# Benchtop glucose and lactate analyzer with a 24-tube sample carousel

## Who needs it
- Physiology and cell-culture laboratories that measure glucose and lactate in one sample, all day.
- They keep the analyzer for ten years, and their own technician repairs it with hand tools.

## What it must do
- Work through 24 open tubes of 13 × 100 mm unattended.
- Take single tubes of 13 to 16 mm × 100 mm at the front, and samples from a vessel held by hand. Both must go on while the carousel is away for repair.
- Use 30 µL of sample at most, and leave no more than 0.4 mL in a carousel tube.
- Bring a sample from tube to measurement within 12 s.
- Press down with 3 N at most on a forgotten cap.
- Halt sampler and carousel when the user opens the analyzer.
- Replace worn sampling parts without realignment.

## Fits with
- Our enzyme membranes on 3.6 × 1.5 mm O-rings.
- Our 250 mL calibrator bottle, neck 38-400.
- 56 mm thermal paper, and RS-232.
- 230 V mains, 50 W.

## Limits
- Bench space 600 wide, 400 deep, 420 high, shut and plugged in.
- 16 kg in all.
- At least 700 mL of buffer; a warning before waste overflows.
- The first 80 mL spilled at the bottles stays clear of the electrics.
- Panels take a wiping hand's 20 N. A 10 N hand on an open door or lid must not tip the analyzer.
- IEC 61010-1.

## Business
- 400 a year for five years.
- Works cost €2,500; tooling €150,000 in total.
- We assemble, test, mill and turn in house. Suppliers cover sheet metal, castings, extrusions, moulding, printing, rubber, coatings and electronics.

# The design

Sizes are in mm: x to the right from the analyzer's left side, y back from its front, z up from the bench.

## Five stations for one needle

The needle visits a carousel tube, a hand-held vessel, a front tube, the measuring cell and a calibrator well. Tubes 100 long ask for a stroke of about 100. The 12 s limit sets the speeds.

| Question | Option | At the brief's limits | Result |
|---|---|---|---|
| Carrying the needle | Two cross slides | 178 sideways and 62 in depth; a rail must pass through the side wall | Loses: one more driven axis |
| | Swinging arm, radius 100 | 127° covers all five stations | Chosen |
| Carousel | In the same case | Its repair also stops single tubes | Loses |
| | Own box at the left | Lifts apart; a cover shuts the arm's port | Chosen |
| Lift screw, 450 rpm | 2 lead | 227 of lifting takes 15 s | Loses |
| | 8 lead | The same takes 3.8 s | Chosen |
| Case | Folded steel | Two slopes, pockets and bosses become many joined pieces | Loses |
| | Moulded ABS | One door, one rear shell | Chosen |

The swing axis stands at x 64.5, y 109.5. From the cell, the well lies at 18°, the front tube at 45°, the hand station at 71° and the carousel at 127°.

## Under the hood, over the rims

The needle hangs 92 straight below its knee. The arm runs 3.5 lower under the door's sloping hood, clearing it by 2. Outside, it rises so that the tip (z 222.5) clears the tube rims (z 220.2) by 2.3. Vanes mark the lower height and the swing of −83° where it changes. This lets the hood sit 3.5 lower, but the controller must hold to the two heights.

## What each axis needs

- **Swing:** 0.6 kg taken at 40 mm radius is 0.001 kg m². Reaching 120°/s in 0.1 s takes 0.02 N m; the motor with its 3:1 belt is rated at 0.35. A full motor step moves the needle 1.0; the cell's 7 wide funnel catches a 1 mm needle up to 3 off centre.
- **Mast bearings:** 2 N at 100 radius, over bearing centres 15.5 apart, loads each with 13 N. At the 0.5 N m peak the belt pulls with 15 N, 17.5 below the lower one, and adds about 31 N there. Both are little for a 17 × 30 × 7 ball bearing; the belt's pretension comes on top.
- **Lift:** about 0.8 N of weight; 20 N rated.
- **Turntable:** 0.4 kg of full tubes at 73 radius, plus the carousel, is about 0.003 kg m². Reaching 30°/s in 0.1 s takes under 0.02 N m; 0.35 is rated. One place is 15°, exactly 25 motor steps.
- **Plunger and roller pumps:** rated 30 N and 0.11 N m. Seal and hose friction must be measured.

To serve the cost aim, swing and turntable share motor, belt, pulleys, bearings and housing. That doubles the batch and halves the technician's spares.

## Meeting a cap

A rigid arm would put the lift motor's 35 N peak on the needle. A 1.0 × 0.5 steel tube 92 long, free at its tip, buckles at π²EI/4L² = 2.6 N. So the carriage hangs under the lead nut on two shoulder screws, held down by two springs. Springs (0.65 N) and weight (0.8 N) give 1.4 N at first contact. A sensor trips after 1 mm, at 1.6 N. At the end of the 3.5 give the force is 2.0 N. From the trip, 2.5 mm remain for the lift to stop, or 0.08 s from 60 mm/s.

## 25 microlitres

A 2 mm plunger moving 8 draws π/4 × 2² × 8 = 25 µL. The cell, 8 across and 12 high, holds 0.6 mL over a magnetically driven stir bar, so no shaft seal is needed. Roller pumps move buffer and calibrator, and close their hoses at rest. Their rollers pinch a hose with two 1 mm walls to 1.6. Track and motor bore are cut in one set-up, because their offset changes that pinch.

## Wet in front, live behind

A steel bulkhead separates bottles, pumps and needle from supply and main boards. A drip tray under the bottles holds about 0.1 L round them and slides out with them. The mains compartment's cover is held by a screw.

Opening the door or the front tube holder moves a magnet from a reed switch, which disables all four stepper drivers. A second switch bars the swing to the carousel while the port cover is fitted.

The open door is the tipping case. About 1.5 kg at 190 ahead of the front feet and 10 N at 365 make 6.5 N m. The rest, 97 N acting about 97 behind those feet, gives 9.4 N m. The switching supply weighs only 0.23 kg, so a steel plate of 1.57 kg stands between it and the bulkhead as ballast; without it 7.6 N m would remain. Bay wall, side wall and bulkhead form a box behind the hinges.

## Where the tooling money goes

€150,000 over 2,000 analyzers is €75 each. Six injection moulds use it where one shot replaces many features; other pieces need simple tools or none.

| Pieces | Material, process | What it asks of the shape |
|---|---|---|
| Door, rear shell, port and service covers | ABS V0, injection moulded | Draft; slides for side openings and hooks |
| Carousel tray, rack | ABS, injection moulded | Walls near 2.5, rounded inside corners |
| Pan, bulkhead, walls, deck, bridge | Steel DC01, 1.5; laser, brake, zinc | Inner bend radius 1.5 |
| Turntable base, cover | Steel DC01, 1.0; laser, brake, powder coat | Open corners |
| Bearing housings, large pulleys, spindles | Aluminium 6061, turned | Seats on one axis |
| Arm | Aluminium 6061, milled | Flat bar, reamed dowel holes |
| Carriage, roller housings | Acetal, milled | Cutter-sized corners |
| Cell, plunger housing | Acrylic, milled and polished | Straight bores; bubbles stay visible |
| Tube holder, arm cover | PA12, powder printed | Undercuts without a mould |
| Window, lens, tear bar | Acrylic, laser-cut | Flat |
| Keypad overlay | PET film, formed | Sloped key edges; 110 high, as 107 would leave the pocket's slanted lower wall 0.3 open |
| Drip tray | PETG, vacuum-formed | 3° walls |
| Needle, plunger, stubs | Stainless 316 | Stock tube and rod |

Motors, bearings, belts, sensors, supply, ballast plate, display, printer, hinges, bottles and caps are bought.

## Leads on a moving arm

Two leads and the sample hose flex together in one 170 loop between a clip on the carriage and one on the bulkhead. The clips are never more than 135 apart. Door cables loop in the box behind the hinges.

## Building and repairing

1. Fit nuts, feet and inlet to the pan; screw the supply to its ballast plate; build pumps and plate onto the bulkhead.
2. Screw the bulkhead to the pan. Build mast, arm and cell on the deck, then fit it from the front.
3. Add boards, bottles, rear shell and door.
4. Build the turntable. Set the analyzer over its two locating pins, plug in the lead and drop on the carousel.

The needle is glued into a guide. Five M2 screws free arm cover, clamps and guide; two dowels place the new set. Membranes leave with their probes, which hand-turned retainers hold.

## Check against the brief

| Target | Result | Verdict |
|---|---|---|
| 24 tubes; single tubes; hand-held vessel | Three stations; the front holder's V stands tubes of 13 to 16 within 1 of the needle; port cover for use without the carousel | Met |
| 30 µL | 25 µL | Met |
| 0.4 mL left | Needle stops 4.5 above the floor: 0.27 mL | Met |
| 12 s | 7.9 s of moves, about 9 with ramps | To be tested |
| 3 N down | 2.0 N within the 3.5 give; on the carousel, a cap over 2.3 high is struck sideways first | To be tested for flat caps; missed for taller ones: a light barrier just below the tip's height must find them before the arm swings out. Its beam and posts, with only the 2.3 between rims and tip to work in, are still to be worked out |
| Halt on opening | Four stepper drivers cut | Met for sampler and carousel |
| No realignment | Dowelled needle set | To be tested |
| Ten years; repair with hand tools | Screwed units; pressed bearings leave with housing and spindle | Not shown: the buyer must give the samples a day, over which hoses, seals, lead nut and looped leads are to be wear-tested; repairs to be tried |
| Membranes, calibrator bottle, paper, RS-232 | Seats for 6.6 rings, 38-400 neck and 56 roll; 9-pin socket | Met, except that the calibrator bottle's outline, drawn as 50 × 66 × 110, is for the buyer to confirm |
| 230 V, 50 W | 12 V behind a 3.15 A fuse is 38 W; the switching supply, 85% efficient, takes 38/0.85 = 45 W for it. The 12 W between 38 and 50 would not cover a linear supply's loss | To be tested at full load; a fuse passes more than its rating for a while, so the controller must hold the loads' sum to 3.15 A |
| 600 × 400 × 420 | 538 × 325 × 365, with carousel lead and paper; 75 of depth spare for the mains plug | Met |
| 16 kg | 13.9 kg estimated | To be weighed |
| 700 mL buffer, waste warning | 800 mL; both waste probes are wet at 28 below the bottle's rim | Met |
| 80 mL spill | About 100 mL | Met |
| 20 N on panels | Window bows about 1.1 | Other panels to be tested |
| 10 N on open door | 6.5 against 9.4 N m | To be tested |
| IEC 61010-1 | Earth studs, screwed mains cover | Missed while the needle moves unguarded over the carousel, and at the hand station without the held key; the rest to be tested |
| €2,500; €150,000 | Served by the shared drive and six moulds | Not costed: mould quotes and a priced parts list are needed before release |

Trade-offs I accept, except the first:

- The needle moves unguarded over the carousel and at the hand station, and the arm can push sideways with 5 N. A clear lift-off cover over the carousel must cut the stepper drivers when raised, unless the port cover is fitted. Still to be worked out are its hold against a wiping hand's 20 N, as the carousel is as wide as the turntable and leaves no ledge at the sides, and a switch that the turntable's steel does not screen from its magnet. At the hand station the controller must lower the needle only while a key is held, and stop it when the key is let go; this isn't in the model yet.
- The interlock does not stop the roller pumps, so they have their own covers. There is no emergency stop.
- Midway between its two heights the arm clears its surroundings by only 0.6.
- The open door reaches 90 past the right side, at the tube holder's grip.
- Waste holds 800 mL, less than full buffer and calibrator together, so it may need emptying first.

The model that follows has neither carousel cover nor light barrier yet. Its release waits for both, for the held-key control at the hand station, for mould quotes and a priced parts list, and for tests of the barrier with clear caps and the longest tubes, of the mains power at full load, and of the probes' signals with the switching supply.

design.py (build123d, millimetres) builds the pieces and their assembly, and ends with product, the parts list, where each made piece names the folder of its shop programs. Its other words: bodies: what moves as one, the first standing still; joins: how the copies of a body hold; joints: a tree, each at 0 in the pose drawn; stops: copies that meet at the end of a range; loops: pins that close a linkage; couples: gears, screws, belts and cables; springs: their two ends; cables: drawn only; order: each copy with the way it comes from, and how far; show: about six seconds of the product at work; along: threaded on before the wire is fixed; yearly: how many are made in a year; spec: the ratings, loads, sizes and flows of such a product; drives: what moves each axis; tools: tool points with their payload; unit: two parts of one bought reducer or screw. Part 1 of 5:

FILE: design.py
"""Benchtop glucose and lactate analyzer with its 24-place turntable."""

import functools
import math

from build123d import *


# ---- Case
WIDTH, DEPTH, HEIGHT = 356, 254, 356
FOOT_D, FOOT_H = 20, 8
WALL, EDGE_R, CORNER_R, BEVEL = 4, 4, 8, 4
LEAN, DRAFT = 0.8, 0.7  # degrees: the walls lean in toward the top; draft along y
INSIDE_R, SHUT_OFF = WALL / 2, 3.5  # the door's inside corners; the lean of its openings where the mould's halves shut on each other
SEAM_Y, SEAM_GAP = 20, 0.5
TOP_SEAM = [(126, 68), (148, 113)]  # its step lets the door swing clear
HOOD_X, HOOD_Z, HOOD_ANGLE = 137, 310, 40.5
HOOD_WALL, NEEDLE_GATE, SEAM_RELIEF = 3, (13.4, 80.6, 216.4), (6, 27)  # the needle's way: under the hood, through the recess's roof and past the left seam
HOOD_BEVEL_WALL = (HOOD_WALL + WALL) / 2  # the bevel leads from the hood's thin wall to the side's
PANEL_X, PANEL_Z, PANEL_ANGLE = 157.5, 269, 41.5
SILL_Z, LINTEL_Z, FRAME_Y = 24, 218, 3
RECESS_X, RECESS_Y, COVE_R = 71, 16, 2.5
SLOT_X, SLOT_W, SLOT_Z = 41.5, 6, 124
CHANNEL_X, WINDOW_X, WINDOW_T, PANE_T = (76, 99.5), (108, 297), 3, 2
CHEEK_T, CHEEK_Y = 3, 24
NOTCH_X, NOTCH_Z = (220, 288), 349.5
TEAR_BAR, TEAR_Y = (63, 11.5), 91  # it turns the paper upward
NAMEPLATE, NAMEPLATE_AT, NAMEPLATE_T = (80, 20), (61, 22.5), 0.5
PORT_Y, PORT_Z, PORT_NOTCH_Y = 100, (222.5, 346), 36  # the arm's way out to the turntable; its ledge is notched for the needle's tip
PORT_HOOKS, HOOK_LIP = [(40, 96), (70, 96)], 1.3  # the port cover's hooks at foot and head
PORT_MAGNET, PORT_POCKET = (96, 264), (1.5, 7)  # it stands on edge, end on to its reed switch; wall and height of its pocket
SERVICE, SERVICE_AT, SERVICE_SCREW_AT, SERVICE_WELL = (64, 79), (170, 290), (188, 307), 6.2
SERVICE_FLOOR, SERVICE_EAR = 2.5, (12, 16)  # the cover's screw goes into an ear of the bulkhead: its x and its height
BARB_L, BARB_T, BARB_H, BARB_RAMPS = 8, 1.3, 0.4, (1, 1.4, 3.5)  # the cover's barbs; behind the wall, where the back ramp, the crest and the lead-in end
COVER_T, REBATE, COVER_PLAY = 2, 2.5, 0.3
GATE_POCKET = (8, 0.5)  # in the rebate's rear edge: it takes the vestige of the service cover's gate
REAR_WINDOWS = [(38, 132, 24, 56), (244, 316, 20, 60)]  # x0, x1, z0, z1
VENTS_AT, VENT, VENT_PITCH, VENT_COUNT = [(178, 110), (178, 275)], (4, 50), 11, 22

# ---- Keypad: x across, s up its slope
OVERLAY, OVERLAY_AT, FILM_T = (181, 110), (252.5, 63), 0.25  # its lower edge covers the pocket's slanted wall
DISPLAY, DISPLAY_AT = (148, 13), (252.5, 90)
KEY_BOARD, KEY_BOARD_AT, POCKET = (154, 66), (252.5, 46.5), 2
LENS = (154, 19)
KEY_ROWS, KEY_H, WIDE_KEY, SMALL_KEY = [23, 38, 53, 68], 11.5, 26, 12
KEYS = [(x, s, WIDE_KEY) for x in (194, 226) for s in (23, 45)] + [(x, s, SMALL_KEY) for x in (253, 268.5, 284) for s in KEY_ROWS] + [(311, s, WIDE_KEY) for s in KEY_ROWS]
KEY_PLUG, SWITCH_H, KEY_GAP = (210, 66), 1.6, 0.1  # a switch clicks at 1.5 N after 0.15, and its key at 3 to 4 N

# ---- Display and printer behind the keypad
CARRIER_N, CARRIER_Y, CARRIER_FOOT_Z = -22.5, 28, 246
TAB_W, TAB_Y, TAB_Z, CARRIER_BOSS = 15, 99, 339, (7.4, 2.8)  # two tabs hold the carrier's head; its bosses in the door, and their pilot holes
LCD, LCD_HOLES, LCD_N = (182, 33.5), (175, 26.5), -14  # a 40 x 2 character module
CARRIER_PLATE = (LCD[0] + 1, LCD[1] + 1.5)
PRINTER, PRINTER_AT, PRINTER_HOLES, PAPER_S = (70, 30, 15), (254, 129), [(-31, 6), (31, 6)], 122
PAPER_W, ROLL_D, ROLL_CORE, ROLL_AT, ROLL_DROP = 56, 40, 12, (PAPER_S, -50.5), 6
EAR_SPAN, ROLL_PIN_D, ROLL_PIN_L, ROLL_NECK = 78, 11.5, 83, (6, 2.5)
ROLL_CHEEK, CHEEK_HUB, CHEEK_SPAN = (24, 2), (16, 9), 56.8  # two cheeks keep the roll in line with the printer's slot

# ---- Tube holder
HOLDER_W, HOLDER_Y, HOLDER_Z = 22.5, (1, 24), (27, 143)
HOLDER_PIVOT, HOLDER_TILT = (9, 35), 25
COLLAR_Z, FIN_Z, FIN_Y, FIN_T, FINGER_Z = 119, 128, -22, 4, 146
DIMPLE_AT, DIMPLE_R, DIMPLE_DEPTH = (-18, 133), 2.5, 0.5
SOCKET_W, SOCKET_Y, VEE_ANGLE, HOLDER_FLOOR = 17, (4, 21.7), 120, 113  # its V stands tubes of 13 to 16 within 1 of the needle
FINGER_W, FINGER_T, FINGER_R, FINGER_ROOT, FINGER_TIP = 9, (2.4, 1.2), 2, 96, (16, 135)  # the tapered spring that presses a tube into the V
BRACKET_Y, BRACKET_T, BRACKET_RIB, HOLDER_MAGNET_Z = 29, 2, (20, 76), 71
FLAT_MAGNET, FLAT_MAGNET_Z, REED = (6, 1), 90, (19, 5, 3.5)  # a reed switch senses that holder and door are shut

# ---- Door hinges, stay and catch
HINGE_AT, HINGE_Z, HINGE_H, LEAF_T, KNUCKLE_D, DOOR_OPEN = (358, SEAM_Y), (45, 225), 36, 2.5, 6, 100
HINGE_DOOR_X, HINGE_FRAME_X, HINGE_PITCH, HINGE_PIN_D = 341, 328, 20, 3
DOOR_LEAF_ROOM, FRAME_LEAF_ROOM = (0.7, 0.3), (1.5, 1.5)  # at a leaf's ends and behind it; the rear shell meets its leaves only through the whole chassis
CATCH_AT, CATCH = (22, 95), (10, 3)
STAY_PIVOT, STAY_POST, STAY_W, STAY_T, STAY_Z = (256.5, 12), (228, 29), 14, 2, 12.4
POST_STEM, POST_HEAD, POST_SPACER = (7, 2.6), (12, 3), 2.6
PIVOT_BUSH, PIVOT_HEAD = (7, 4.7), (12, 1.5)

# ---- Chassis
SHEET, THIN = 1.5, 1.0
FLOOR_Z = FOOT_H + SHEET
PAN_X, PAN_Y, PAN_RIM_Z, PAN_BACK_Z = (8, 348), (21, 240), 22, 82
BULKHEAD_X, BULKHEAD_Y, BULKHEAD_Z, ROOF_X, FLANGE = (13, 316), 150, 338, (56, 300), 20
BAY_X, BAY_Z, SIDE_X = 316, 256, 345
SHELF_X, SHELF_Y, SHELF_Z, SHELF_POSTS = (114, 315), (22, 147), FLOOR_Z + 10, [(140, 32), (305, 32), (305, 138), (200, 138)]
DRIP_X, DRIP_Y, DRIP_H, DRIP_T, DRIP_R, DRIP_DRAFT = (113, 314.5), (15.5, 145), 17, 1.7, 3, 3  # the drip tray, at its underside
DRIP_PAD, DRIP_PAD_H, DRIP_PAD_DRAFT = (140, 182, 88, 112), 4, 20  # it places the two left bottles
DECK_X, DECK_Y, DECK_Z, APRON_X = (13, 176), 34, 171, 110
CLINCH = {3: (4.2, 6.3, 1.5), 4: (5.4, 7.9, 2)}  # hole, body, height
CLEAR = {2: 2.4, 2.5: 2.9, 3: 3.4, 4: 4.5}
PITCH = {2: 0.4, 2.5: 0.45, 3: 0.5, 4: 0.7}
DOWEL_FIT, GLUE_PLAY = 2.98, 0.05  # the reamed hole for a 3 m6 pin; the gap of a glued seat
BUSH_D, STANDOFF_L = 14, 8
BUSHES_AT = [(175, 322), (152, 152), (192, 196), (156, 205)]  # arm, under the deck, probes, swing motor
CLIP_REACH, CLIP_W, CLIP_T, CLIP_BORES = 9, 10, 1.3, (4.8, 3)  # P-clips: for the arm's two leads with its hose, and for the lift motor's lead
CLIP_POSTS = [(149, 328, 25), (122, 75, STANDOFF_L)]  # x, z and length of their standoffs in the bulkhead
SUPPLY, SUPPLY_AT, SUPPLY_END, SUPPLY_TAPS = (99, 82, 30), (91.5, 80), -68, [(x, y) for x in (-48.5, 11.5) for y in (-30, 30)]
BALLAST, BALLAST_HOLES = (140, 120, 12), (115, 96)  # the steel plate that carries the supply and steadies the open door
INLET, INLET_AT, INLET_HOLES = (48, 28), (280, 40), 58  # IEC 60320 C14
DSUBS_AT, DSUB_Z, DSUB_H, JACK_H = [(62, 33.3), (108, 25)], 40, 11, 5  # x and screw pitch: a 15-pin D socket for the turntable, a 9-pin one for RS-232
EARTH_X, EARTH_Z = (232, 212), 62  # one stud for the inlet's earth, one for the supply's

# ---- Belt drive, the same for swing and turntable; z from the top of its plate
BEARING = (17, 30, 7)  # 6903
HOUSING_D, HOUSING_H, SPIGOT_D, HOUSING_PCD, TAP_DEPTH = 48, 21, 33, 41, 8
BELT_PITCH, BELT_W, BELT_T, BELT_CENTRES = 3, 6, 1.3, 61.75  # HTD 276-3M
BIG_TEETH, SMALL_TEETH, PITCH_DROP = 72, 24, 0.38
GROOVE_R, GROOVE_DEPTH, GROOVE_FLARE, TOOTH_TIP_R = 0.91, 1.28, 15, 0.3  # the HTD 3M groove of ISO 13050
BIG_R, SMALL_R = (round(n * BELT_PITCH / math.tau - PITCH_DROP, 1) for n in (BIG_TEETH, SMALL_TEETH))
PULLEY_Z, HUB_D, SET_Z, FLAT_R = (-19, -12), 26, -7, 8
MOTOR_W, MOTOR_L, MOTOR_HOLES, MOTOR_PILOT, MOTOR_SHAFT = 42.3, 34, 31, 22, (5, 24)  # NEMA 17
VANE_R, SENSOR_R, SENSOR_ANGLE, SENSOR_HOLES = 44, 50, -102, 16
STOP_R, STOP_PIN = 28, (3, 24)

# ---- Sipper: x along the arm from the swing axis
SWING_AT, REACH, PARK, SWING_MOTOR_ANGLE = (64.5, 109.5), 100, -32, 12
SWING_RANGE, LIFT_RANGE, LEAD = (-130, 3), (-108, 2), 8
DUCK, DUCK_SWING = 3.5, -83  # the arm travels this much lower under the hood than over the turntable, and changes height at this swing
PLATFORM_D, PLATFORM_H, SPINDLE_BORE = 50, (24, 34), 10
ROD_D, ROD_Y, ROD_SOCKET = 8, 18, (4, 2)
CARRIAGE_Z, CARRIAGE_X, CARRIAGE_W, NUT_Z = (313, 339), (-15, 27), 50, 330.5
HORN_X, HORN_Y, HORN_CLIP = 9, 36, (32, 334)  # the horn holds the arm's loop of leads clear of rods and lead screw
TOP_Z, TOP_T, TOP_TAIL = CARRIAGE_Z[1] + LIFT_RANGE[1], 8, -24.5
NUT_FLANGE, NUT_BODY, NUT_PCD, NUT_BORE = (22, 3.5), (10.2, 11.5), 16, 10.8  # Tr8 x 8
# The carriage hangs under the nut on two shoulder screws. When the needle meets something the nut runs on against two springs:
# the needle bears 1.4 N at first and 2 N at the end of the give, and at 1.6 N the nut's flag trips a sensor that stops the lift
GIVE, TRIP, SHOULDER, SHOULDER_HEAD, SHOULDER_THREAD = 3.5, 1, (3, 12), (5, 2), (2, 3.8)
SPRING_D, SPRING_WIRE, SPRING_COILS, SPRING_FREE, SPRING_SLOT = 4, 0.25, 8, 11.5, 6.4
SPRING_Z = NUT_Z + NUT_FLANGE[1] + THIN - SHOULDER[1]
ARM_Z, ARM_T, ARM_W, ARM_ROOT, ARM_END = 322.5, 4, 14, (15, 20), 83
ARM_SCREWS, CLAMP_X, COVER_SCREW_X, ARM_SCREW_Y = [(21, -5.5), (21, 5.5)], (62, 68.5), 46, 2.6
ARM_COVER_X, ARM_COVER_H, ARM_COVER_WALL, PLUG_X, HOSE_X = (24.5, 73.5), 7, 1.2, 30, 38
SENSE_BOARD, SENSE_BOARD_X = (46, 11, 1), 26
JOINT_SLOT, JOINT_W = (50, 58.5), 3  # through board and arm, under the place where the hose grips the needle
NEEDLE_D, NEEDLE_BORE, NEEDLE_R, NEEDLE_START, TIP_Z = 1, 0.5, 2.5, 53, 222.5
HOOD_GAP = 2  # guide and needle slope like the door's hood, and pass this far under it
GUIDE_X, GUIDE_W, GUIDE_T = (74, 88.5), 5, 2.5
GUIDE_SCREWS, GUIDE_PINS = ([(x, -4.2), (x, 4.2)] for x in (76.3, 80.3))
GUIDE_PIN, GUIDE_PIN_FITS = (2.5, 6), (2.48, 2.52)  # its reamed holes in arm and guide
LIFT_SENSOR_Y, SENSOR_TAP, VANE_Y = 15, 7.8, (2, 8)

# ---- Chamber, from the needle's parking place
PLATE_X, PLATE_Y, PLATE_T = (-34, 24), (-35, 30), 6
BLOCK_X, BLOCK_Y, BLOCK_T = (-32, 20), (-33, 20), 12
CHAMBER_W, CHAMBER_H, CELL_D, CELL_H, PORT_H = 34, 22, 8, 12, 7.5  # the cell holds 0.6 mL
CHAMBER_STUDS, OVERFLOW, CUP, FUNNEL_D = [(12, 12), (-12, 12), (12, -12)], (-11.5, -11.5), (10, 5), 7
SUMP_AT, SUMP, DRAIN_Z, DRAIN_STUB, DRAIN_SEAT = (-12, -19), (7, 9.5), 4.5, (5, 4, 18), 8
WEIR = (5, 1)  # a sump whose drain is blocked spills over it, into the drip tray
BLOCK_SCREWS, PLATE_SCREWS = [(-26, 14), (-4, -27), (14, -27)], [(-22, 25), (16, 25)]
PLATE_SET = 1.6  # the plate's slots set the cell on the needle's arc
WELL_ANGLE, WELL_D, WELL_DEPTH = -50, 6, 7
PORT_FLOOR, PORT_STEP, PROBE_NECK, PORT_THREAD = 5, 7.6, 11, (10, 1)
PROBE_D, PROBE_FACE, RING_SEAT_D = 8, 6.2, 6.5  # a probe's rim grips its ring of 6.6; with the rim on the port's floor the ring is squeezed by 20%
STUB_D, STUB_BORE, STUB_L = 2, 1.2, 22
STIR_MOTOR, STIR_HOLES, CARRIER_D, STIR_MAGNET = (24.4, 12.3), 17, 14, (4, 2)

# ---- Plunger pump: z out of the bulkhead
SIPPER_AT, PLUNGER_D, PLUNGER_Z, STROKE, DOSE = (172, 240), 2, (-7.5, 31), 10, 8  # 8 mm draw 25 uL
PUMP_BASE, PUMP_SCREWS, BARREL_W, BARREL_Z, GLAND = (40, 30, 10), 31, 16, 40, (4.6, 5.6)
PUMP_PORTS, PUMP_STUB_L, ACTUATOR_CBORE = (19, 33), 14, 6.5
MOUNT, MOUNT_SCREWS, ACTUATOR, ACTUATOR_HOLES = (56, 32, 24), 49, (28, 50), 23  # NEMA 11
DRIVE_HUB, DRIVE_SET_Z, PLUNGER_NECK = (14, 12), -4.5, (1.6, 2.7)

# ---- Roller pumps: z out of the bulkhead
PUMP_X, PUMP_Z = (224, 274), 222
TRACK_R, HOSE_D, HOSE_BORE, HOSE_Z, HOSE_TOP = 16, 4, 2, 9, 24
PUMP_BODY, PUMP_Y, PUMP_HOLES = (44, 16), (-22, 24), [(-17, -17), (17, -17), (7, 20.5)]
PUMP_BACK, PUMP_DRAIN = 2.5, 3
WHEEL_D, WHEEL_Z, WHEEL_CHEEK, WHEEL_HUB = 27, (3, 15), 2.5, 11.6
ROLLER, ROLLER_R = (8, 6.6), 10.4  # the hose's two walls of 1 are squeezed to 1.6
GEAR_MOTOR, GEAR_PILOT, GEAR_HOLES, PILOT_FIT = (25, 52), (7, 2.5), 17, 7.03
SUNK_HEAD = (6.72, 1.86)  # ISO 10642 M3

# ---- Bottles: width, depth, height of the shoulder, height
BIG_BOTTLE, SMALL_BOTTLE = (62, 120, 118, 144), (50, 66, 78, 110)
BOTTLES_AT, BOTTLE_Z = [(154, 53.5), (215, 80.3), (279, 80.3)], SHELF_Z + DRIP_T  # calibrator, waste, buffer
NECK_D, NECK_PITCH, NECK_H, NECK_WALL, NECK_THREAD = 37.5, 4.23, 18, 3, 10  # neck finish 38-400
CAP_D, CAP_TOP, CAP_HOLE, CAP_RIBS = 42, 4, 28, 36
INSERT_FLANGE, INSERT_SPIGOT = (34.5, 2), (31.2, 5)
DIP_Y, DIP_OUT, DIP_LENGTHS = 8, (10, 15), [121, 47, 155]
ELBOW_Z, ELBOW_L, ELBOW_BARB = (-9, 8.5), 14, 0.5  # the drain falls 8 from the waste block to it

# ---- Turntable
TABLE_X, TABLE_Y, TABLE_Z, TABLE_INSET, TABLE_FOOT = (-177, -1), (22, 244), 116, 5, 19
TABLE_AT, PLACES, TUBE_R, TUBE = (-89, 116), 24, 73, (13, 100, 0.8)
CAROUSEL_D, CAROUSEL_Z, CAROUSEL_WALL = 176, 120, 2.5
CAROUSEL_R = CAROUSEL_WALL / 2  # the inside corners of tray and rack
TRAY_H, RACK_H, RACK_RIM, DISH_R, KNOB = 13, 13, 4, (54, 62), (22, 20)
CAROUSEL_SCREW_R, CAROUSEL_HUB, CAROUSEL_SPIGOT = 45, 70, 16  # the hub reaches past the centre of mass of any part load
KEY_R, KEY_PIN, KEY_FUNNEL, KEY_BOSS_H, POINTER = 26, (3, 12), 11.5, 7, (30, 44, 5)
SEAT_D, TUBE_CUP, RACK_HOLE = 10, (16.4, 13.4, 10), 14  # cup and rack hold a tube's mouth within 3 of its place
SAMPLE_H, NEEDLE_WAY = 46, (3, 24)
LAMP_AT = (-20, 22)
EDGE_BREAK = 0.25  # the cover's cut edges are brushed before the coat
BRIDGE_Z, BRIDGE_W, BRIDGE_Y = 74, 130, (62, 208)
STRAP, STRAP_HOLES, STRAP_AT, STRAP_PIN = (84, 96), (60, 78), (-4, 135), (4, 6)  # the analyzer is set down over its two pins, and lifts off them

# ---- Boards: size, then each socket's place
BOARD_T, BOARD_INSET = 1.6, 5
MAIN_BOARD, MAIN_AT = (120, 150), (139, 162)
MAIN_SOCKETS = {"power": (17, 7), "swing": (36, 7), "lift": (55, 7), "swing home": (72, 7), "stirrer": (86, 7), "serial": (101, 7),
                "turntable": (113, 30), "port switch": (113, 104), "amplifier": (7, 32), "door switch": (7, 45),
                "buffer pump": (7, 54), "calibrator pump": (7, 67), "plunger": (7, 83), "plunger home": (7, 100), "printer": (7, 118),
                "keys": (27, 143), "display": (58, 143), "needle": (84, 143), "lift home": (100, 143)}
WIRED_PAIRS = {"stirrer": (-1.25, 0), "port switch": (0, 1)}  # two leads in a socket of three pins lie half a pitch off its middle: JST XH 2.5, PH 2
AMP_BOARD, AMP_AT, SHIELD_H = (84, 56), (280, 118), 26
AMP_SOCKETS = {"main": (77, 28), "glucose": (17, 49), "lactate": (30, 49), "temperature": (45, 49), "levels": (63, 49)}
TABLE_BOARD, TABLE_BOARD_AT = (64, 50), (-121, 130)
TABLE_SOCKETS = {"lead": (32, 43), "motor": (57, 25), "index": (40, 7), "lamp": (22, 7)}

SUB = Mode.SUBTRACT
UP, DOWN, FRONT, BACK, LEFT, RIGHT = (0, 0, 1), (0, 0, -1), (0, -1, 0), (0, 1, 0), (-1, 0, 0), (1, 0, 0)
ON_BASE = (Align.CENTER, Align.CENTER, Align.MIN)


def tan(angle):
    return math.tan(math.radians(angle))


def polar(r, angle, about=(0, 0)):
    return about[0] + r * math.cos(math.radians(angle)), about[1] + r * math.sin(math.radians(angle))


def grid(width, height, about=(0, 0)):
    return [(about[0] + i * width / 2, about[1] + j * height / 2) for j in (-1, 1) for i in (-1, 1)]


def level(z):
    return Plane.XY.offset(z)


def front(y):
    """An upright plane that faces the user: sketches in x and z."""
    return Plane.XZ.offset(-y)


def side(x):
    """An upright plane that faces right: sketches in y and z."""
    return Plane.YZ.offset(x)


def facing(point, way):
    """A place whose z points that way."""
    return Plane(point, x_dir=(0, 1, 0) if way[0] else (1, 0, 0), z_dir=way).location


def spots(frame, points, z=0, flip=False):
    """Places in a frame; flipped ones point the other way."""
    frame = frame.location if isinstance(frame, Plane) else frame
    return [frame * Pos(x, y, z) * Rot(180 * flip, 0, 0) for x, y in points]


def behind(screws, grip):
    """The places of the nuts that these screws reach through a grip."""
    return [place * Pos(0, 0, -grip) * Rot(180, 0, 0) for place in screws]


# ---- Features, made in the part that is being built
def span(x0, x1, y0, y1, r=0, mode=Mode.ADD):
    """A rectangle between bounds."""
    with Locations(((x0 + x1) / 2, (y0 + y1) / 2)):
        RectangleRounded(x1 - x0, y1 - y0, r, mode=mode) if r else Rectangle(x1 - x0, y1 - y0, mode=mode)


def pad(plane, x0, x1, y0, y1, height, r=0, taper=0, mode=Mode.ADD):
    """A rectangular pad or pocket."""
    with BuildSketch(plane) as outline:
        span(x0, x1, y0, y1, r)
    extrude(outline.sketch, amount=height, taper=taper, mode=mode)


def peg(places, d, height, taper=0, mode=Mode.ADD):
    """Round bosses that rise from their places."""
    with Locations(*places):
        Cone(d / 2, d / 2 - height * tan(taper), height, align=ON_BASE, mode=mode) if taper else Cylinder(d / 2, height, align=ON_BASE, mode=mode)


def holes(places, d, depth, taper=0):
    """Holes that sink from their places."""
    peg([place * Rot(180, 0, 0) for place in places], d, depth, taper, SUB)


def tapped(places, d, depth):
    """Blind threads, with the core drilled three pitches on."""
    holes(places, d, depth)
    holes(places, d - PITCH[d], depth + 3 * PITCH[d])


def turned(outside, inside=()):
    """A body about z from its (radius, z) profiles, both in rising z."""
    with BuildSketch(Plane.XZ) as section:
        Polygon(*outside, *(inside[::-1] or [(0, outside[-1][1]), (0, outside[0][1])]), align=None)
    revolve(section.sketch, Axis.Z)


def revolved(*corners):
    """A body about z from the corners of its section: (radius, z), and a third number where the corner is rounded."""
    with BuildSketch(Plane.XZ) as section:
        Polygon(*[corner[:2] for corner in corners], align=None)
        for r, z, size in (corner for corner in corners if len(corner) > 2):
            fillet(section.vertices().sort_by_distance((r, z, 0))[0], size)
    revolve(section.sketch, Axis.Z)


def folded(plane, line, width, t=SHEET):
    """Sheet of thickness t to the left of a line, bent at an inner radius of t, drawn out along the plane's normal."""
    points = [Vector(p) for p in line]
    runs = [(b - a).normalized() for a, b in zip(points, points[1:])]
    lefts = [Vector(-run.Y, run.X) for run in runs]
    others = [p + (a + b) * (t / (1 + a.dot(b))) for p, a, b in zip(points, [lefts[0], *lefts], [*lefts, lefts[-1]])]
    with BuildSketch(plane) as section:
        Polygon(*[(p.X, p.Y) for p in points + others[::-1]], align=None)
        for k, (a, b) in enumerate(zip(runs, runs[1:]), 1):
            outer, inner = (points[k], others[k]) if a.cross(b).Z > 0 else (others[k], points[k])
            fillet(section.vertices().sort_by_distance(inner)[0], t)
            fillet(section.vertices().sort_by_distance(outer)[0], 2 * t)
    extrude(section.sketch, amount=width, dir=plane.z_dir)


def trim(point, outward, inset=0):
    """Takes off what lies beyond a plane."""
    split(bisect_by=Plane(point, z_dir=outward).offset(-inset), keep=Keep.BOTTOM)


# ---- Frames
HOOD = Plane((0, 0, HOOD_Z), x_dir=RIGHT, z_dir=(0, -tan(HOOD_ANGLE), 1))
PANEL = Plane((0, 0, PANEL_Z), x_dir=RIGHT, z_dir=(0, -tan(PANEL_ANGLE), 1))
STEP = Plane((HOOD_X, 0, HOOD_Z), z_dir=Vector(PANEL_X - HOOD_X, 0, PANEL_Z - HOOD_Z).cross(HOOD.y_dir))
ROOF = Plane((0, TOP_SEAM[1][1], HEIGHT), x_dir=RIGHT, z_dir=(0, -tan(DRAFT), 1))
FLANK = Plane((0, SEAM_Y, FOOT_H), x_dir=(-tan(DRAFT), -1, 0), z_dir=(-1, tan(DRAFT), tan(LEAN)))
WALL_FRONT = front(BULKHEAD_Y)
PAN_BACK = front(PAN_Y[1])
SWING_DRIVE = Pos(*SWING_AT, DECK_Z) * Rot(0, 0, SWING_MOTOR_ANGLE)
MAST = Pos(*SWING_AT, DECK_Z) * Rot(0, 0, PARK)
ARM = Pos(*SWING_AT, 0) * Rot(0, 0, PARK)
CELL_AT = polar(REACH, PARK, SWING_AT)
WELL = tuple(round(w - c, 1) for w, c in zip(polar(REACH, WELL_ANGLE, SWING_AT), CELL_AT))
PLATE = Pos(*CELL_AT, DECK_Z)
BLOCK = PLATE * Pos(0, 0, PLATE_T)
CHAMBER = BLOCK * Pos(0, 0, BLOCK_T)
SIPPER = WALL_FRONT.location * Pos(*SIPPER_AT)
PUMPS = spots(WALL_FRONT, [(x, PUMP_Z) for x in PUMP_X])
TABLE_DRIVE = Pos(*TABLE_AT, BRIDGE_Z) * Rot(0, 0, 90)
TABLE_SHAFT = Pos(*TABLE_AT, BRIDGE_Z) * Rot(0, 0, 180)
STAY = Plane((*STAY_PIVOT, STAY_Z), x_dir=Vector(STAY_POST) - Vector(STAY_PIVOT), z_dir=UP).location
DRIVES, SHAFTS = [SWING_DRIVE, TABLE_DRIVE], [MAST, TABLE_SHAFT]
MAIN = Plane((MAIN_AT[0], BULKHEAD_Y + STANDOFF_L, MAIN_AT[1]), x_dir=LEFT, z_dir=BACK).location
AMP = Plane((AMP_AT[0], BULKHEAD_Y + STANDOFF_L, AMP_AT[1]), x_dir=LEFT, z_dir=BACK).location
TABLE_PCB = Pos(*TABLE_BOARD_AT, FOOT_H + STANDOFF_L)
SUPPLY_SEAT = Plane((SUPPLY_AT[0], BULKHEAD_Y + SHEET, SUPPLY_AT[1]), x_dir=LEFT, z_dir=BACK).location

# The needle meets the turntable where its arc crosses the circle of tubes.
GAP = math.dist(SWING_AT, TABLE_AT)
TABLE_ANGLE = math.degrees(math.atan2(TABLE_AT[1] - SWING_AT[1], TABLE_AT[0] - SWING_AT[0]) + math.acos((GAP**2 + REACH**2 - TUBE_R**2) / (2 * GAP * REACH))) - 360
PICK = Vector(polar(REACH, TABLE_ANGLE, SWING_AT)) - Vector(TABLE_AT)
TUBE_PHASE = math.degrees(math.atan2(PICK.Y, PICK.X)) % (360 / PLACES)
CAROUSEL = Pos(*TABLE_AT, CAROUSEL_Z) * Rot(0, 0, 180)
TUBE_PLACES = [polar(TUBE_R, TUBE_PHASE + k * 360 / PLACES) for k in range(PLACES)]


def on_flank(y, z):
    """Where a point of the left wall lies in FLANK."""
    return SEAM_Y - y, z - FOOT_H


def board_holes(size):
    return grid(size[0] - 2 * BOARD_INSET, size[1] - 2 * BOARD_INSET, (size[0] / 2, size[1] / 2))


# ---- Screw places: on the face under the head, z out of the head
UNDERSIDE = level(FOOT_H)
BULKHEAD_SCREWS = spots(UNDERSIDE, [(x, BULKHEAD_Y + 12) for x in (45, 165, 285)], flip=True)
APRON_SCREWS = spots(UNDERSIDE, [(x, DECK_Y + 12) for x in (55, 95)], flip=True)
BAY_FOOT_SCREWS = spots(UNDERSIDE, [(BAY_X + 12, y) for y in (65, 125)], flip=True)
BAY_SCREWS = spots(front(BULKHEAD_Y - SHEET), [(BAY_X - 10, z) for z in (50, 135, 240)])
DECK_SCREWS = spots(front(BULKHEAD_Y + SHEET), [(x, DECK_Z + 11) for x in (36, 90, 164)], flip=True)
SUPPLY_SCREWS = spots(WALL_FRONT, grid(*BALLAST_HOLES, SUPPLY_AT))
LOW_SHELL_SCREWS = spots(PAN_BACK, [(24, 68), (WIDTH - 24, 68)], -3, flip=True)
HIGH_SHELL_SCREWS = spots(PAN_BACK, [(72, BULKHEAD_Z - 12), (WIDTH - 72, BULKHEAD_Z - 12)], -3, flip=True)
SERVICE_SCREW = facing((SERVICE_EAR[0] - SERVICE_FLOOR, *SERVICE_SCREW_AT), LEFT)
HINGE_ROWS = [z + k * HINGE_PITCH / 2 for z in HINGE_Z for k in (-1, 1)]
HINGE_FLANGE_Y = SEAM_Y + SEAM_GAP + LEAF_T
HINGE_SCREWS = spots(front(SEAM_Y + SEAM_GAP), [(HINGE_FRAME_X, z) for z in HINGE_ROWS])
SIDE_SCREWS = spots(front(BULKHEAD_Y + SHEET), [(SIDE_X - 14, z) for z in (95, 175)], flip=True)
SHELF_SCREWS = spots(UNDERSIDE, SHELF_POSTS, flip=True)
PIVOT_SCREW = Pos(*STAY_PIVOT, STAY_Z - PIVOT_BUSH[1] - PIVOT_HEAD[1]) * Rot(180, 0, 0)
POST_SCREWS = spots(UNDERSIDE, [STAY_POST], flip=True)
LEAF_SCREWS = spots(front(SEAM_Y - SEAM_GAP), [(HINGE_DOOR_X, z) for z in HINGE_ROWS], flip=True)
BRACKET_SCREWS = spots(front(BRACKET_Y + BRACKET_T), [(60, 48), (60, 72)], flip=True)
CARRIER_SCREWS = spots(front(CARRIER_Y + SHEET), [(x, CARRIER_FOOT_Z + 8) for x in (212, 254, 296)], flip=True)
TAB_SCREWS = spots(front(TAB_Y + SHEET), [(DISPLAY_AT[0] + k * (CARRIER_PLATE[0] - TAB_W) / 2, TAB_Z) for k in (-1, 1)], flip=True)
LCD_SCREWS = spots(PANEL, grid(*LCD_HOLES, DISPLAY_AT), LCD_N + BOARD_T)
PRINTER_SCREWS = spots(PANEL.location * Pos(*PRINTER_AT), PRINTER_HOLES, CARRIER_N - SHEET, flip=True)
INLET_SCREWS = spots(PAN_BACK, [(INLET_AT[0] + k * INLET_HOLES / 2, INLET_AT[1]) for k in (-1, 1)], -3, flip=True)
DSUB_SCREWS = spots(PAN_BACK, [(x + k * pitch / 2, DSUB_Z) for x, pitch in DSUBS_AT for k in (-1, 1)], flip=True)
EARTH_STUDS = spots(PAN_BACK, [(x, EARTH_Z) for x in EARTH_X])
BUSHES = spots(WALL_FRONT, BUSHES_AT)
MAIN_SCREWS, AMP_SCREWS, TABLE_BOARD_SCREWS = (spots(frame, board_holes(size), BOARD_T) for frame, size in ((MAIN, MAIN_BOARD), (AMP, AMP_BOARD), (TABLE_PCB, TABLE_BOARD)))
SHIELD_X = (AMP_AT[0] - AMP_BOARD[0] - 4, AMP_AT[0] + 4)
SHIELD_SCREWS = spots(front(BULKHEAD_Y + SHEET + THIN), [(x, AMP_AT[1] + 14) for x in (SHIELD_X[0] - 8, SHIELD_X[1] + 8)], flip=True)
MOUNT_PLACES = spots(SIPPER, [(k * MOUNT_SCREWS / 2, 0) for k in (-1, 1)])
HEAD_HOLES = [(k * PUMP_SCREWS / 2, 0) for k in (-1, 1)]
GEAR_TAPS = [(k * GEAR_HOLES / 2, 0) for k in (-1, 1)]
COVER_SCREWS = [p for pump in PUMPS for p in spots(pump, PUMP_HOLES, PUMP_BODY[1] + PANE_T)]
HOUSING_HOLES = [polar(HOUSING_PCD / 2, a) for a in range(0, 360, 90)]
MOTOR_PLACES = grid(MOTOR_HOLES, MOTOR_HOLES)
SENSOR_PLACE = Rot(0, 0, SENSOR_ANGLE) * Pos(SENSOR_R, 0, -SHEET) * Rot(180, 0, 0)
SENSOR_EARS = [(0, k * SENSOR_HOLES / 2) for k in (-1, 1)]
BEAM_Z = sum(CARRIAGE_Z) / 2
LIFT_SENSORS = [Plane((CARRIAGE_X[0], way[1] * LIFT_SENSOR_Y, BEAM_Z), x_dir=way, z_dir=LEFT).location for way in (BACK, FRONT)]  # home, crash
LIFT_SENSOR_TAPS = [place for sensor in LIFT_SENSORS for place in spots(sensor, SENSOR_EARS)]
ARM_CLIP = Plane((HORN_X, *HORN_CLIP), x_dir=BACK, z_dir=LEFT).location
WALL_CLIPS = [Plane((x, BULKHEAD_Y + SHEET - length, z), x_dir=LEFT, z_dir=FRONT).location for x, z, length in CLIP_POSTS]
VANE_SCREWS = [facing((TOP_TAIL - THIN, y, TOP_Z + TOP_T / 2), LEFT) for y in (-4, 4)]
RODS = [(0, -ROD_Y), (0, ROD_Y)]
NUT_SCREWS, FLAG_SCREWS = [(k * NUT_PCD / 2, 0) for k in (-1, 1)], [(0, k * NUT_PCD / 2) for k in (-1, 1)]
ARM_TAPS = [(x, ARM_SCREW_Y) for x in (COVER_SCREW_X, *CLAMP_X)]
STIR_SCREWS = [(k * STIR_HOLES / 2, 0) for k in (-1, 1)]
PORTS = [facing((0, 0, PORT_H), way) for way in (LEFT, RIGHT, BACK)]
BRIDGE_SCREWS = spots(UNDERSIDE, grid(BRIDGE_W + 20, 114, (TABLE_AT[0], sum(BRIDGE_Y) / 2)), flip=True)
STRAP_POINTS = sorted(grid(*STRAP_HOLES, STRAP_AT))
STRAP_SCREWS, STRAP_PINS = spots(level(FOOT_H - SHEET), STRAP_POINTS[:2], flip=True), spots(level(FOOT_H - SHEET), STRAP_POINTS[2:])
TABLE_COVER_SCREWS = spots(front(TABLE_Y[1]), [(TABLE_AT[0] + k * x, z) for x, z in ((60, TABLE_Z - 12), (77, 32)) for k in (-1, 1)], flip=True)
TABLE_BUSH = spots(front(TABLE_Y[1] - THIN), [(-50, DSUB_Z)], flip=True)[0]
CAROUSEL_SCREWS = [polar(CAROUSEL_SCREW_R, a) for a in (60, 180, 300)]
FEET = grid(296, 180, (WIDTH / 2, 130)) + grid(TABLE_X[1] - TABLE_X[0] - 2 * TABLE_FOOT, TABLE_Y[1] - TABLE_Y[0] - 2 * TABLE_FOOT, (TABLE_AT[0], sum(TABLE_Y) / 2))


# ======== Case
@functools.cache
def brow(inset=0, back=0):
    """All that lies behind the front, the hood's slope and the keypad's slope."""
    with BuildPart() as scoop:
        pad(level(200), 60, 460, -60, 260, 260)
        trim(PANEL.origin, -PANEL.z_dir, -inset)
        trim(STEP.origin - Vector(back / 2, 0, 0), -STEP.z_dir, -inset)
    with BuildPart() as mass:
        pad(level(-60), -60, WIDTH + 60, inset, DEPTH + 60, HEIGHT + 120)
        trim(HOOD.origin, HOOD.z_dir, min(inset, HOOD_WALL))
        add(scoop.part, mode=SUB)
    return Pos(0, back, 0) * mass.part


@functools.cache
def door_side():
    """All that lies on the door's side of the seam."""
    (x0, y0), (x1, y1) = TOP_SEAM
    with BuildPart() as room:
        with BuildSketch(level(-50)):
            Polygon((-50, -50), (WIDTH + 50, -50), (WIDTH + 50, y1), (x1, y1), (x0, y0), (-50, y0), align=None)
        extrude(amount=HEIGHT + 100)
        add(brow(0, SEAM_Y), mode=SUB)
    return room.part


@functools.cache
def door_body(inset=0):
    """The door's skin, or with an inset the room inside it."""
    with BuildPart() as skin:
        add(brow(inset))
        trim((0, SEAM_Y, FOOT_H), (-1, -tan(DRAFT), tan(LEAN)), inset)
        trim((WIDTH, SEAM_Y, FOOT_H), (1, -tan(DRAFT), tan(LEAN)), inset)
        trim((0, SEAM_Y, FOOT_H), (0, -tan(DRAFT), -1), inset)
        trim(ROOF.origin, ROOF.z_dir, inset)
        trim((0, 140 + inset, 0), BACK)
        # The sides bevel in from the seam toward the front and the slopes
        for k, x, slope in ((-1, 0, HOOD), (1, WIDTH, PANEL)):
            corner = Vector(x - k * ((slope.origin.Z - FOOT_H) * tan(LEAN) + BEVEL), 0, slope.origin.Z)
            outward = Vector(k, -tan(DRAFT), tan(LEAN))
            for face, band in ((Vector(FRONT), SEAM_Y - 2), (slope.z_dir, -slope.z_dir.Y * (SEAM_Y - 2))):
                trim(corner, outward + face * (BEVEL / band), min(inset, HOOD_BEVEL_WALL) if face == HOOD.z_dir else inset)
        faces = [f for f in skin.faces() if abs(f.normal_at().X) < 0.9 and f.center().Y < 139]
        fillet({e for f in faces for e in f.edges() if e.center().Y < 139}, INSIDE_R + WALL - inset if inset else EDGE_R)
    return skin.part


@functools.cache
def front_recess(grow=0):
    """The sunken frame round the openings and the manual station; grown, the wall behind them."""
    with BuildPart() as recess:
        for y, flare in ((-1, 5), (FRAME_Y + grow, 0.2)):
            with BuildSketch(front(y)):
                span(-20, WINDOW_X[1] + flare + grow, SILL_Z - flare - grow, LINTEL_Z + flare + grow)
        loft()
        for y, (dx, low, high) in ((1, (0.6, -0.1, 0)), (RECESS_Y + grow, (-4, 3, 0.6))):
            with BuildSketch(front(y)):
                span(-15, RECESS_X + dx + grow, SILL_Z + low - grow * 0.95, LINTEL_Z - high + grow * 0.95, 3)
        loft()
        fillet(recess.faces().sort_by(Axis.Y)[-1].edges(), COVE_R)
    return recess.part


@functools.cache
def door_room():
    """The room inside the door, with the needle's way over the manual station and past the left seam, and the paper's way out."""
    with BuildPart() as room:
        add(door_body(WALL))
        add(front_recess(WALL), mode=SUB)
        pad(front(SEAM_Y + 2), *NEEDLE_GATE, LINTEL_Z + 12, SEAM_Y - 5, taper=SHUT_OFF)
        x, length = SEAM_RELIEF
        for depth, inset in ((-0.5, 0), (6, 4)):
            with BuildSketch(Plane(Pos(0, SEAM_Y - depth, 0) * HOOD.location)):
                span(x + inset, 3 * WALL, inset / 2 - 2, length - inset / 2)
        loft()
        pad(front(TEAR_Y + 9), PRINTER_AT[0] - TEAR_BAR[0] / 2 - 0.5, PRINTER_AT[0] + TEAR_BAR[0] / 2 + 0.5, NOTCH_Z - 9, NOTCH_Z + 1, 9, taper=1)
    return room.part


def through_panel(x0, x1, s0, s1, depth, plane=PANEL):
    """A pocket in a sloped face, with its walls drawn out toward the front."""
    with BuildPart() as pocket:
        for n in (-depth, 1):
            out = n + depth
            with BuildSketch(plane.offset(n)):
                span(x0 - 0.06 * out, x1 + 0.06 * out, s0 - 1.25 * out, s1 + 0.06 * out)
        loft()
    return pocket.part


@functools.cache
def paper_notch():
    with BuildPart() as notch:
        pad(front(85), NOTCH_X[0] - 0.6, NOTCH_X[1] + 0.6, NOTCH_Z - 0.55, HEIGHT + 5, -35, taper=SHUT_OFF)
    return notch.part


@functools.cache
def hinge_notches(way):
    """The hinge leaves' room in the door (way 1) or in the rear shell (-1)."""
    ends, face = DOOR_LEAF_ROOM if way > 0 else FRAME_LEAF_ROOM
    with BuildPart() as notches:
        for z in HINGE_Z:
            pad(front(SEAM_Y + way), WIDTH - 9, WIDTH + 2, z - HINGE_H / 2 - ends, z + HINGE_H / 2 + ends, way * (1 + SEAM_GAP + LEAF_T + face), taper=2)
    return notches.part


def hinge_ribs():
    """They tie the hinges' bosses to the door's side wall."""
    with BuildPart() as ribs:
        for z in HINGE_ROWS:
            pad(front(SEAM_Y - SEAM_GAP - LEAF_T - 1), HINGE_DOOR_X, WIDTH, z - 0.9, z + 0.9, SEAM_Y - LEAF_T - WALL, taper=-1)
        add(door_body(WALL - 0.5), mode=Mode.INTERSECT)
    return ribs.part


def tab_bosses():
    """They stand on the inside of the keypad's slope, over the display's ends, and are cored down to the wall."""
    height = TAB_Y - on_panel(DISPLAY_AT[1], -WALL)[0]
    with BuildPart() as bosses:
        peg(behind(TAB_SCREWS, SHEET), CARRIER_BOSS[0], height, -1)
        holes(along(TAB_SCREWS, -SHEET), CARRIER_BOSS[1], height, 0.6)
        trim(PANEL.origin, PANEL.z_dir, WALL - 0.5)
    return bosses.part


@functools.cache
def make_door(drilled=True):
    with BuildPart() as door:
        add(door_body())
        add(door_side(), mode=Mode.INTERSECT)
        add(front_recess(), mode=SUB)
        add(door_room(), mode=SUB)
        # The cheek of the holder's channel
        pad(front(FRAME_Y + WALL - 0.5), CHANNEL_X[1] + 0.2, CHANNEL_X[1] + CHEEK_T + 0.2, SILL_Z - 2, LINTEL_Z - 1, FRAME_Y + WALL - CHEEK_Y, taper=1)
        for x0, x1 in (CHANNEL_X, WINDOW_X):
            pad(front(FRAME_Y - 0.5), x0, x1, SILL_Z, LINTEL_Z, -WALL - 1, taper=1, mode=SUB)
        for y, flare in ((RECESS_Y - COVE_R - 0.5, 2.6), (RECESS_Y - 0.5, 2.5), (RECESS_Y + 2, 0), (RECESS_Y + WALL + 0.5, -0.1)):
            with BuildSketch(front(y)):
                span(SLOT_X - SLOT_W / 2 - flare, SLOT_X + SLOT_W / 2 + flare, SLOT_Z - 1.5 * flare, LINTEL_Z - 0.8, 2)
        loft(ruled=True, mode=SUB)
        # Keypad pocket, display window, nameplate recess and paper notch
        (w, h), (x, s) = KEY_BOARD, KEY_BOARD_AT
        add(through_panel(x - w / 2 - 0.5, x + w / 2 + 0.5, s - h / 2 - 0.3, DISPLAY_AT[1] + LENS[1] / 2 + 0.5, POCKET), mode=SUB)
        for (x, s), w, low, high in ((DISPLAY_AT, DISPLAY[0], DISPLAY[1] / 2 - 0.3, DISPLAY[1] / 2 + 0.5), (KEY_PLUG, 26, 2.8, 6.5)):
            add(through_panel(x - w / 2 - 1, x + w / 2 + 1, s - low, s + high, WALL + 0.2), mode=SUB)
        (w, h), (x, s) = NAMEPLATE, NAMEPLATE_AT
        add(through_panel(x - w / 2 - 0.3, x + w / 2 + 0.3, s - h / 2 - 0.2, s + h / 2 + 0.3, NAMEPLATE_T, HOOD), mode=SUB)
        add(paper_notch(), mode=SUB)
        # Bosses, their ribs, the stay's hole and the hinge notches
        add(hinge_ribs())
        for screws, grip, root, d, pilot in ((LEAF_SCREWS, LEAF_T, WALL, 6.4, 2.3), (BRACKET_SCREWS, BRACKET_T, RECESS_Y + WALL, 6.4, 2.3), (CARRIER_SCREWS, SHEET, WALL, *CARRIER_BOSS)):
            height = screws[0].position.Y - grip - root
            peg(behind(screws, grip), d, height + 0.5, -1)
            holes([p * Pos(0, 0, -grip) for p in screws], pilot, height, 0.6)
        add(tab_bosses())
        catch = spots(front(DECK_Y - 0.5), [CATCH_AT], flip=True)
        peg(behind(catch, 0), CATCH[0] + 4, DECK_Y - RECESS_Y - WALL, -1)
        holes(catch, CATCH[0] + 0.2, CATCH[1] - 0.5, 1)
        holes(catch, CATCH[0] - 1.6, DECK_Y - RECESS_Y - WALL - 0.5, 1)
        add(hinge_notches(1), mode=SUB)
        if drilled:
            holes([PIVOT_SCREW], PIVOT_BUSH[0] + 0.2, PIVOT_BUSH[1] + PIVOT_HEAD[1] + 1)
    return door.part


@functools.cache
def shell_body(inset=0):
    """The rear shell's skin, or with an inset the room inside it."""
    with BuildPart() as skin:
        pad(level(-5), -10, WIDTH + 10, -inset, DEPTH + 10, HEIGHT + 20)
        trim(FLANK.origin, FLANK.z_dir, inset)
        trim((WIDTH, SEAM_Y, FOOT_H), (1, tan(DRAFT), tan(LEAN)), inset)
        trim((0, TOP_SEAM[0][1], HEIGHT - 0.5), (0, tan(DRAFT), 1), inset)
        trim((0, DEPTH, FOOT_H), (0, 1, tan(LEAN)), inset)
        fillet([e for e in skin.edges() if e.center().Y > 1 and e.center().Z > 0], CORNER_R - inset)
        trim((0, SEAM_Y, FOOT_H), (0, tan(DRAFT), -1))
    return skin.part


def port_outline(inset, past=0):
    """The port's edge in FLANK, and how far it runs on past the seam."""
    low, high, back, y = PORT_Z[0] + inset, PORT_Z[1] - inset, PORT_Y - inset, SEAM_Y + SEAM_GAP - past
    return [on_flank(*p) for p in ((y, low), (y, HOOD_Z), (y + (high - HOOD_Z) / tan(HOOD_ANGLE), high), (back, high), (back, low))]

PORT_SEAT = Pos(*on_flank(*PORT_MAGNET), -COVER_T)


def service_outline(inset):
    (w, h), (y, z) = SERVICE, SERVICE_AT
    return [on_flank(y + i * (w / 2 - inset), z + j * (h / 2 - inset)) for i, j in ((-1, -1), (-1, 1), (1, 1), (1, -1))]


@functools.cache
def flank_openings():
    """The two rebated openings in the left wall."""
    with BuildPart() as plugs:
        for inset, depth in ((-REBATE, COVER_T), (0, WALL + 0.5)):
            with BuildSketch(FLANK.offset(1)):
                Polygon(*port_outline(inset, 4), align=None)
                Polygon(*service_outline(inset + REBATE), align=None)
            extrude(amount=-depth - 1, taper=2.5)
        u, v = on_flank(PORT_NOTCH_Y, PORT_Z[0] - REBATE)
        pad(FLANK.offset(1), u, 4 - SEAM_GAP, v, v + 2 * REBATE, -WALL - 1.5, taper=2.5)
        (u, v), (length, depth) = on_flank(SERVICE_AT[0] + SERVICE[0] / 2, SERVICE_AT[1]), GATE_POCKET
        pad(FLANK.offset(1), u - depth, u + 1, v - length / 2, v + length / 2, -COVER_T - 1, taper=2.5)
    return plugs.part


@functools.cache
def screw_wells():
    with BuildPart() as wells:
        screws = LOW_SHELL_SCREWS + HIGH_SHELL_SCREWS
        peg(screws, 9.5, DEPTH - PAN_Y[1], -2)
        peg(behind(screws, 0), CLEAR[4] + 0.1, 3, 1)
    return wells.part


@functools.cache
def make_rear_shell():
    with BuildPart() as shell:
        add(shell_body())
        add(shell_body(WALL), mode=SUB)
        add(Pos(-SEAM_GAP / 2, SEAM_GAP, 0) * door_side(), mode=SUB)
        add(flank_openings(), mode=SUB)
        # Screw wells, socket windows, vents and hinge notches
        for screws in (LOW_SHELL_SCREWS, HIGH_SHELL_SCREWS):
            reach = DEPTH - (screws[0].position.Z - FOOT_H) * tan(LEAN) - PAN_Y[1]
            peg([p * Pos(0, 0, -3) for p in screws], 15, reach - 2, -2)
        add(screw_wells(), mode=SUB)
        with BuildSketch(front(DEPTH + 1)):
            for window in REAR_WINDOWS:
                span(*window, 3)
            with Locations(*VENTS_AT), GridLocations(VENT_PITCH, 0, VENT_COUNT, 1):
                Rectangle(*VENT)
        extrude(amount=12, taper=1, mode=SUB)
        add(hinge_notches(-1), mode=SUB)
    return shell.part


def make_port_cover():
    """Its hooks grip the wall at foot and head, and the shut door keeps it in. For work with the turntable it is slid out forward."""
    with BuildPart() as cover:
        with BuildSketch():
            Polygon(*port_outline(COVER_PLAY - REBATE, -COVER_PLAY), align=None)
        extrude(amount=-COVER_T, taper=1)
        hook = [(-0.5, -COVER_T), (-0.5, -WALL - 0.25), (HOOK_LIP, -WALL - 0.3), (HOOK_LIP - 0.05, -WALL - 1.8), (-2, -WALL - 1.8), (-2.1, -COVER_T)]
        for k, z, (y0, y1) in zip((-1, 1), PORT_Z, PORT_HOOKS):
            u, v = on_flank(y1, z)
            with BuildSketch(side(u)):
                Polygon(*[(v + k * a, n) for a, n in hook][::k], align=None)
            extrude(amount=y1 - y0, dir=RIGHT)
        # A rib stiffens the free front edge and gives the fingers a grip
        (u, low), (_, high) = on_flank(SEAM_Y + 5, PORT_Z[0] + 5), on_flank(0, HOOD_Z)
        pad(level(-COVER_T), u, u + 1.5, low, high, -5, taper=1)
        wall, height = PORT_POCKET
        for grow, taper, mode in ((wall, 1, Mode.ADD), (GLUE_PLAY, -0.5, SUB)):
            a, b = CATCH[1] / 2 + grow, CATCH[0] / 2 + grow
            pad(Plane(PORT_SEAT), -a, a, -b, b, -height, taper=taper, mode=mode)
    return cover.part


SERVICE_SEAT = FLANK.location.inverse() * SERVICE_SCREW


@functools.cache
def service_well():
    with BuildPart() as well:
        peg([SERVICE_SEAT], SERVICE_WELL, 2 * COVER_T, -2)
        peg(behind([SERVICE_SEAT], 0), CLEAR[3] + 0.2, SERVICE_FLOOR, 2)
    return well.part


def make_service_cover():
    """It shuts the mains compartment, so it comes off only with a screwdriver. The plate bows to let its two barbs in and out."""
    u, v = on_flank(*SERVICE_AT)
    with BuildPart() as cover:
        with BuildSketch():
            Polygon(*service_outline(COVER_PLAY), align=None)
        extrude(amount=-COVER_T, taper=1)
        edge = SERVICE[1] / 2 - REBATE - 0.3
        back, crest, tip = (-WALL - depth for depth in BARB_RAMPS)
        barb = [(0, -COVER_T), (0, -WALL), (BARB_H, back), (BARB_H, crest), (-0.2, tip), (0.1 - BARB_T, tip), (-BARB_T, -COVER_T)]
        with BuildSketch(side(u - BARB_L / 2)):
            for k in (-1, 1):
                Polygon(*[(v + k * (edge + a), n) for a, n in barb][::k], align=None)
        extrude(amount=BARB_L, dir=RIGHT)
        peg([SERVICE_SEAT * Pos(0, 0, -SERVICE_FLOOR)], SERVICE_WELL + 3, SERVICE_FLOOR + COVER_T, -2)
        add(service_well(), mode=SUB)
    return cover.part


def make_window():
    with BuildPart() as pane:
        pad(level(0), WINDOW_X[0] - 4.5, WINDOW_X[1] + 4, SILL_Z - 4, LINTEL_Z + 4, WINDOW_T, 2)
    return pane.part


def make_nameplate():
    with BuildPart() as plate:
        with BuildSketch():
            RectangleRounded(*NAMEPLATE, 1)
        extrude(amount=NAMEPLATE_T)
    return plate.part


EMBOSS = THIN + SWITCH_H + KEY_GAP - POCKET


def key_pads(grow, low):
    """The embossed keys as solids that stand on z = low."""
    with BuildPart() as pads:
        with BuildSketch(level(low)):
            for x, s, w in KEYS:
                with Locations((x, s)):
                    Rectangle(w + 2 * grow, KEY_H + 2 * grow)
        extrude(amount=EMBOSS, taper=35)
    return pads.part


def make_overlay():
    with BuildPart() as film:
        with BuildSketch():
            with Locations(OVERLAY_AT):
                RectangleRounded(*OVERLAY, 2)
            with Locations(DISPLAY_AT):
                RectangleRounded(*DISPLAY, 1.6, mode=SUB)
        extrude(amount=FILM_T)
        add(key_pads(FILM_T / 2, FILM_T))
        add(key_pads(0, 0), mode=SUB)
    return film.part


def make_key_spacer():
    with BuildPart() as spacer:
        with BuildSketch():
            with Locations(KEY_BOARD_AT):
                RectangleRounded(*KEY_BOARD, 2)
            for x, s, w in KEYS:
                with Locations((x, s)):
                    RectangleRounded(w - 1, KEY_H - 1, 1, mode=SUB)
        extrude(amount=THIN)
    return spacer.part


def make_lens():
    with BuildPart() as lens:
        with BuildSketch():
            RectangleRounded(*LENS, 1)
        extrude(amount=POCKET)
    return lens.part


def make_paper_cover():
    with BuildPart() as cover:
        pad(level(0), NOTCH_X[0] - 8, NOTCH_X[1] + 8, -10.5, -0.5, PANE_T, 1)
    return cover.part


def make_tear_bar():
    with BuildPart() as bar:
        pad(level(0), -TEAR_BAR[0] / 2, TEAR_BAR[0] / 2, -TEAR_BAR[1], 0, PANE_T, 1)
    return bar.part


HOLDER_X = sum(CHANNEL_X) / 2
HOLDER_CATCH, HOLDER_FLAG = (facing((0, BRACKET_Y, z), BACK) for z in (HOLDER_MAGNET_Z, FLAT_MAGNET_Z))
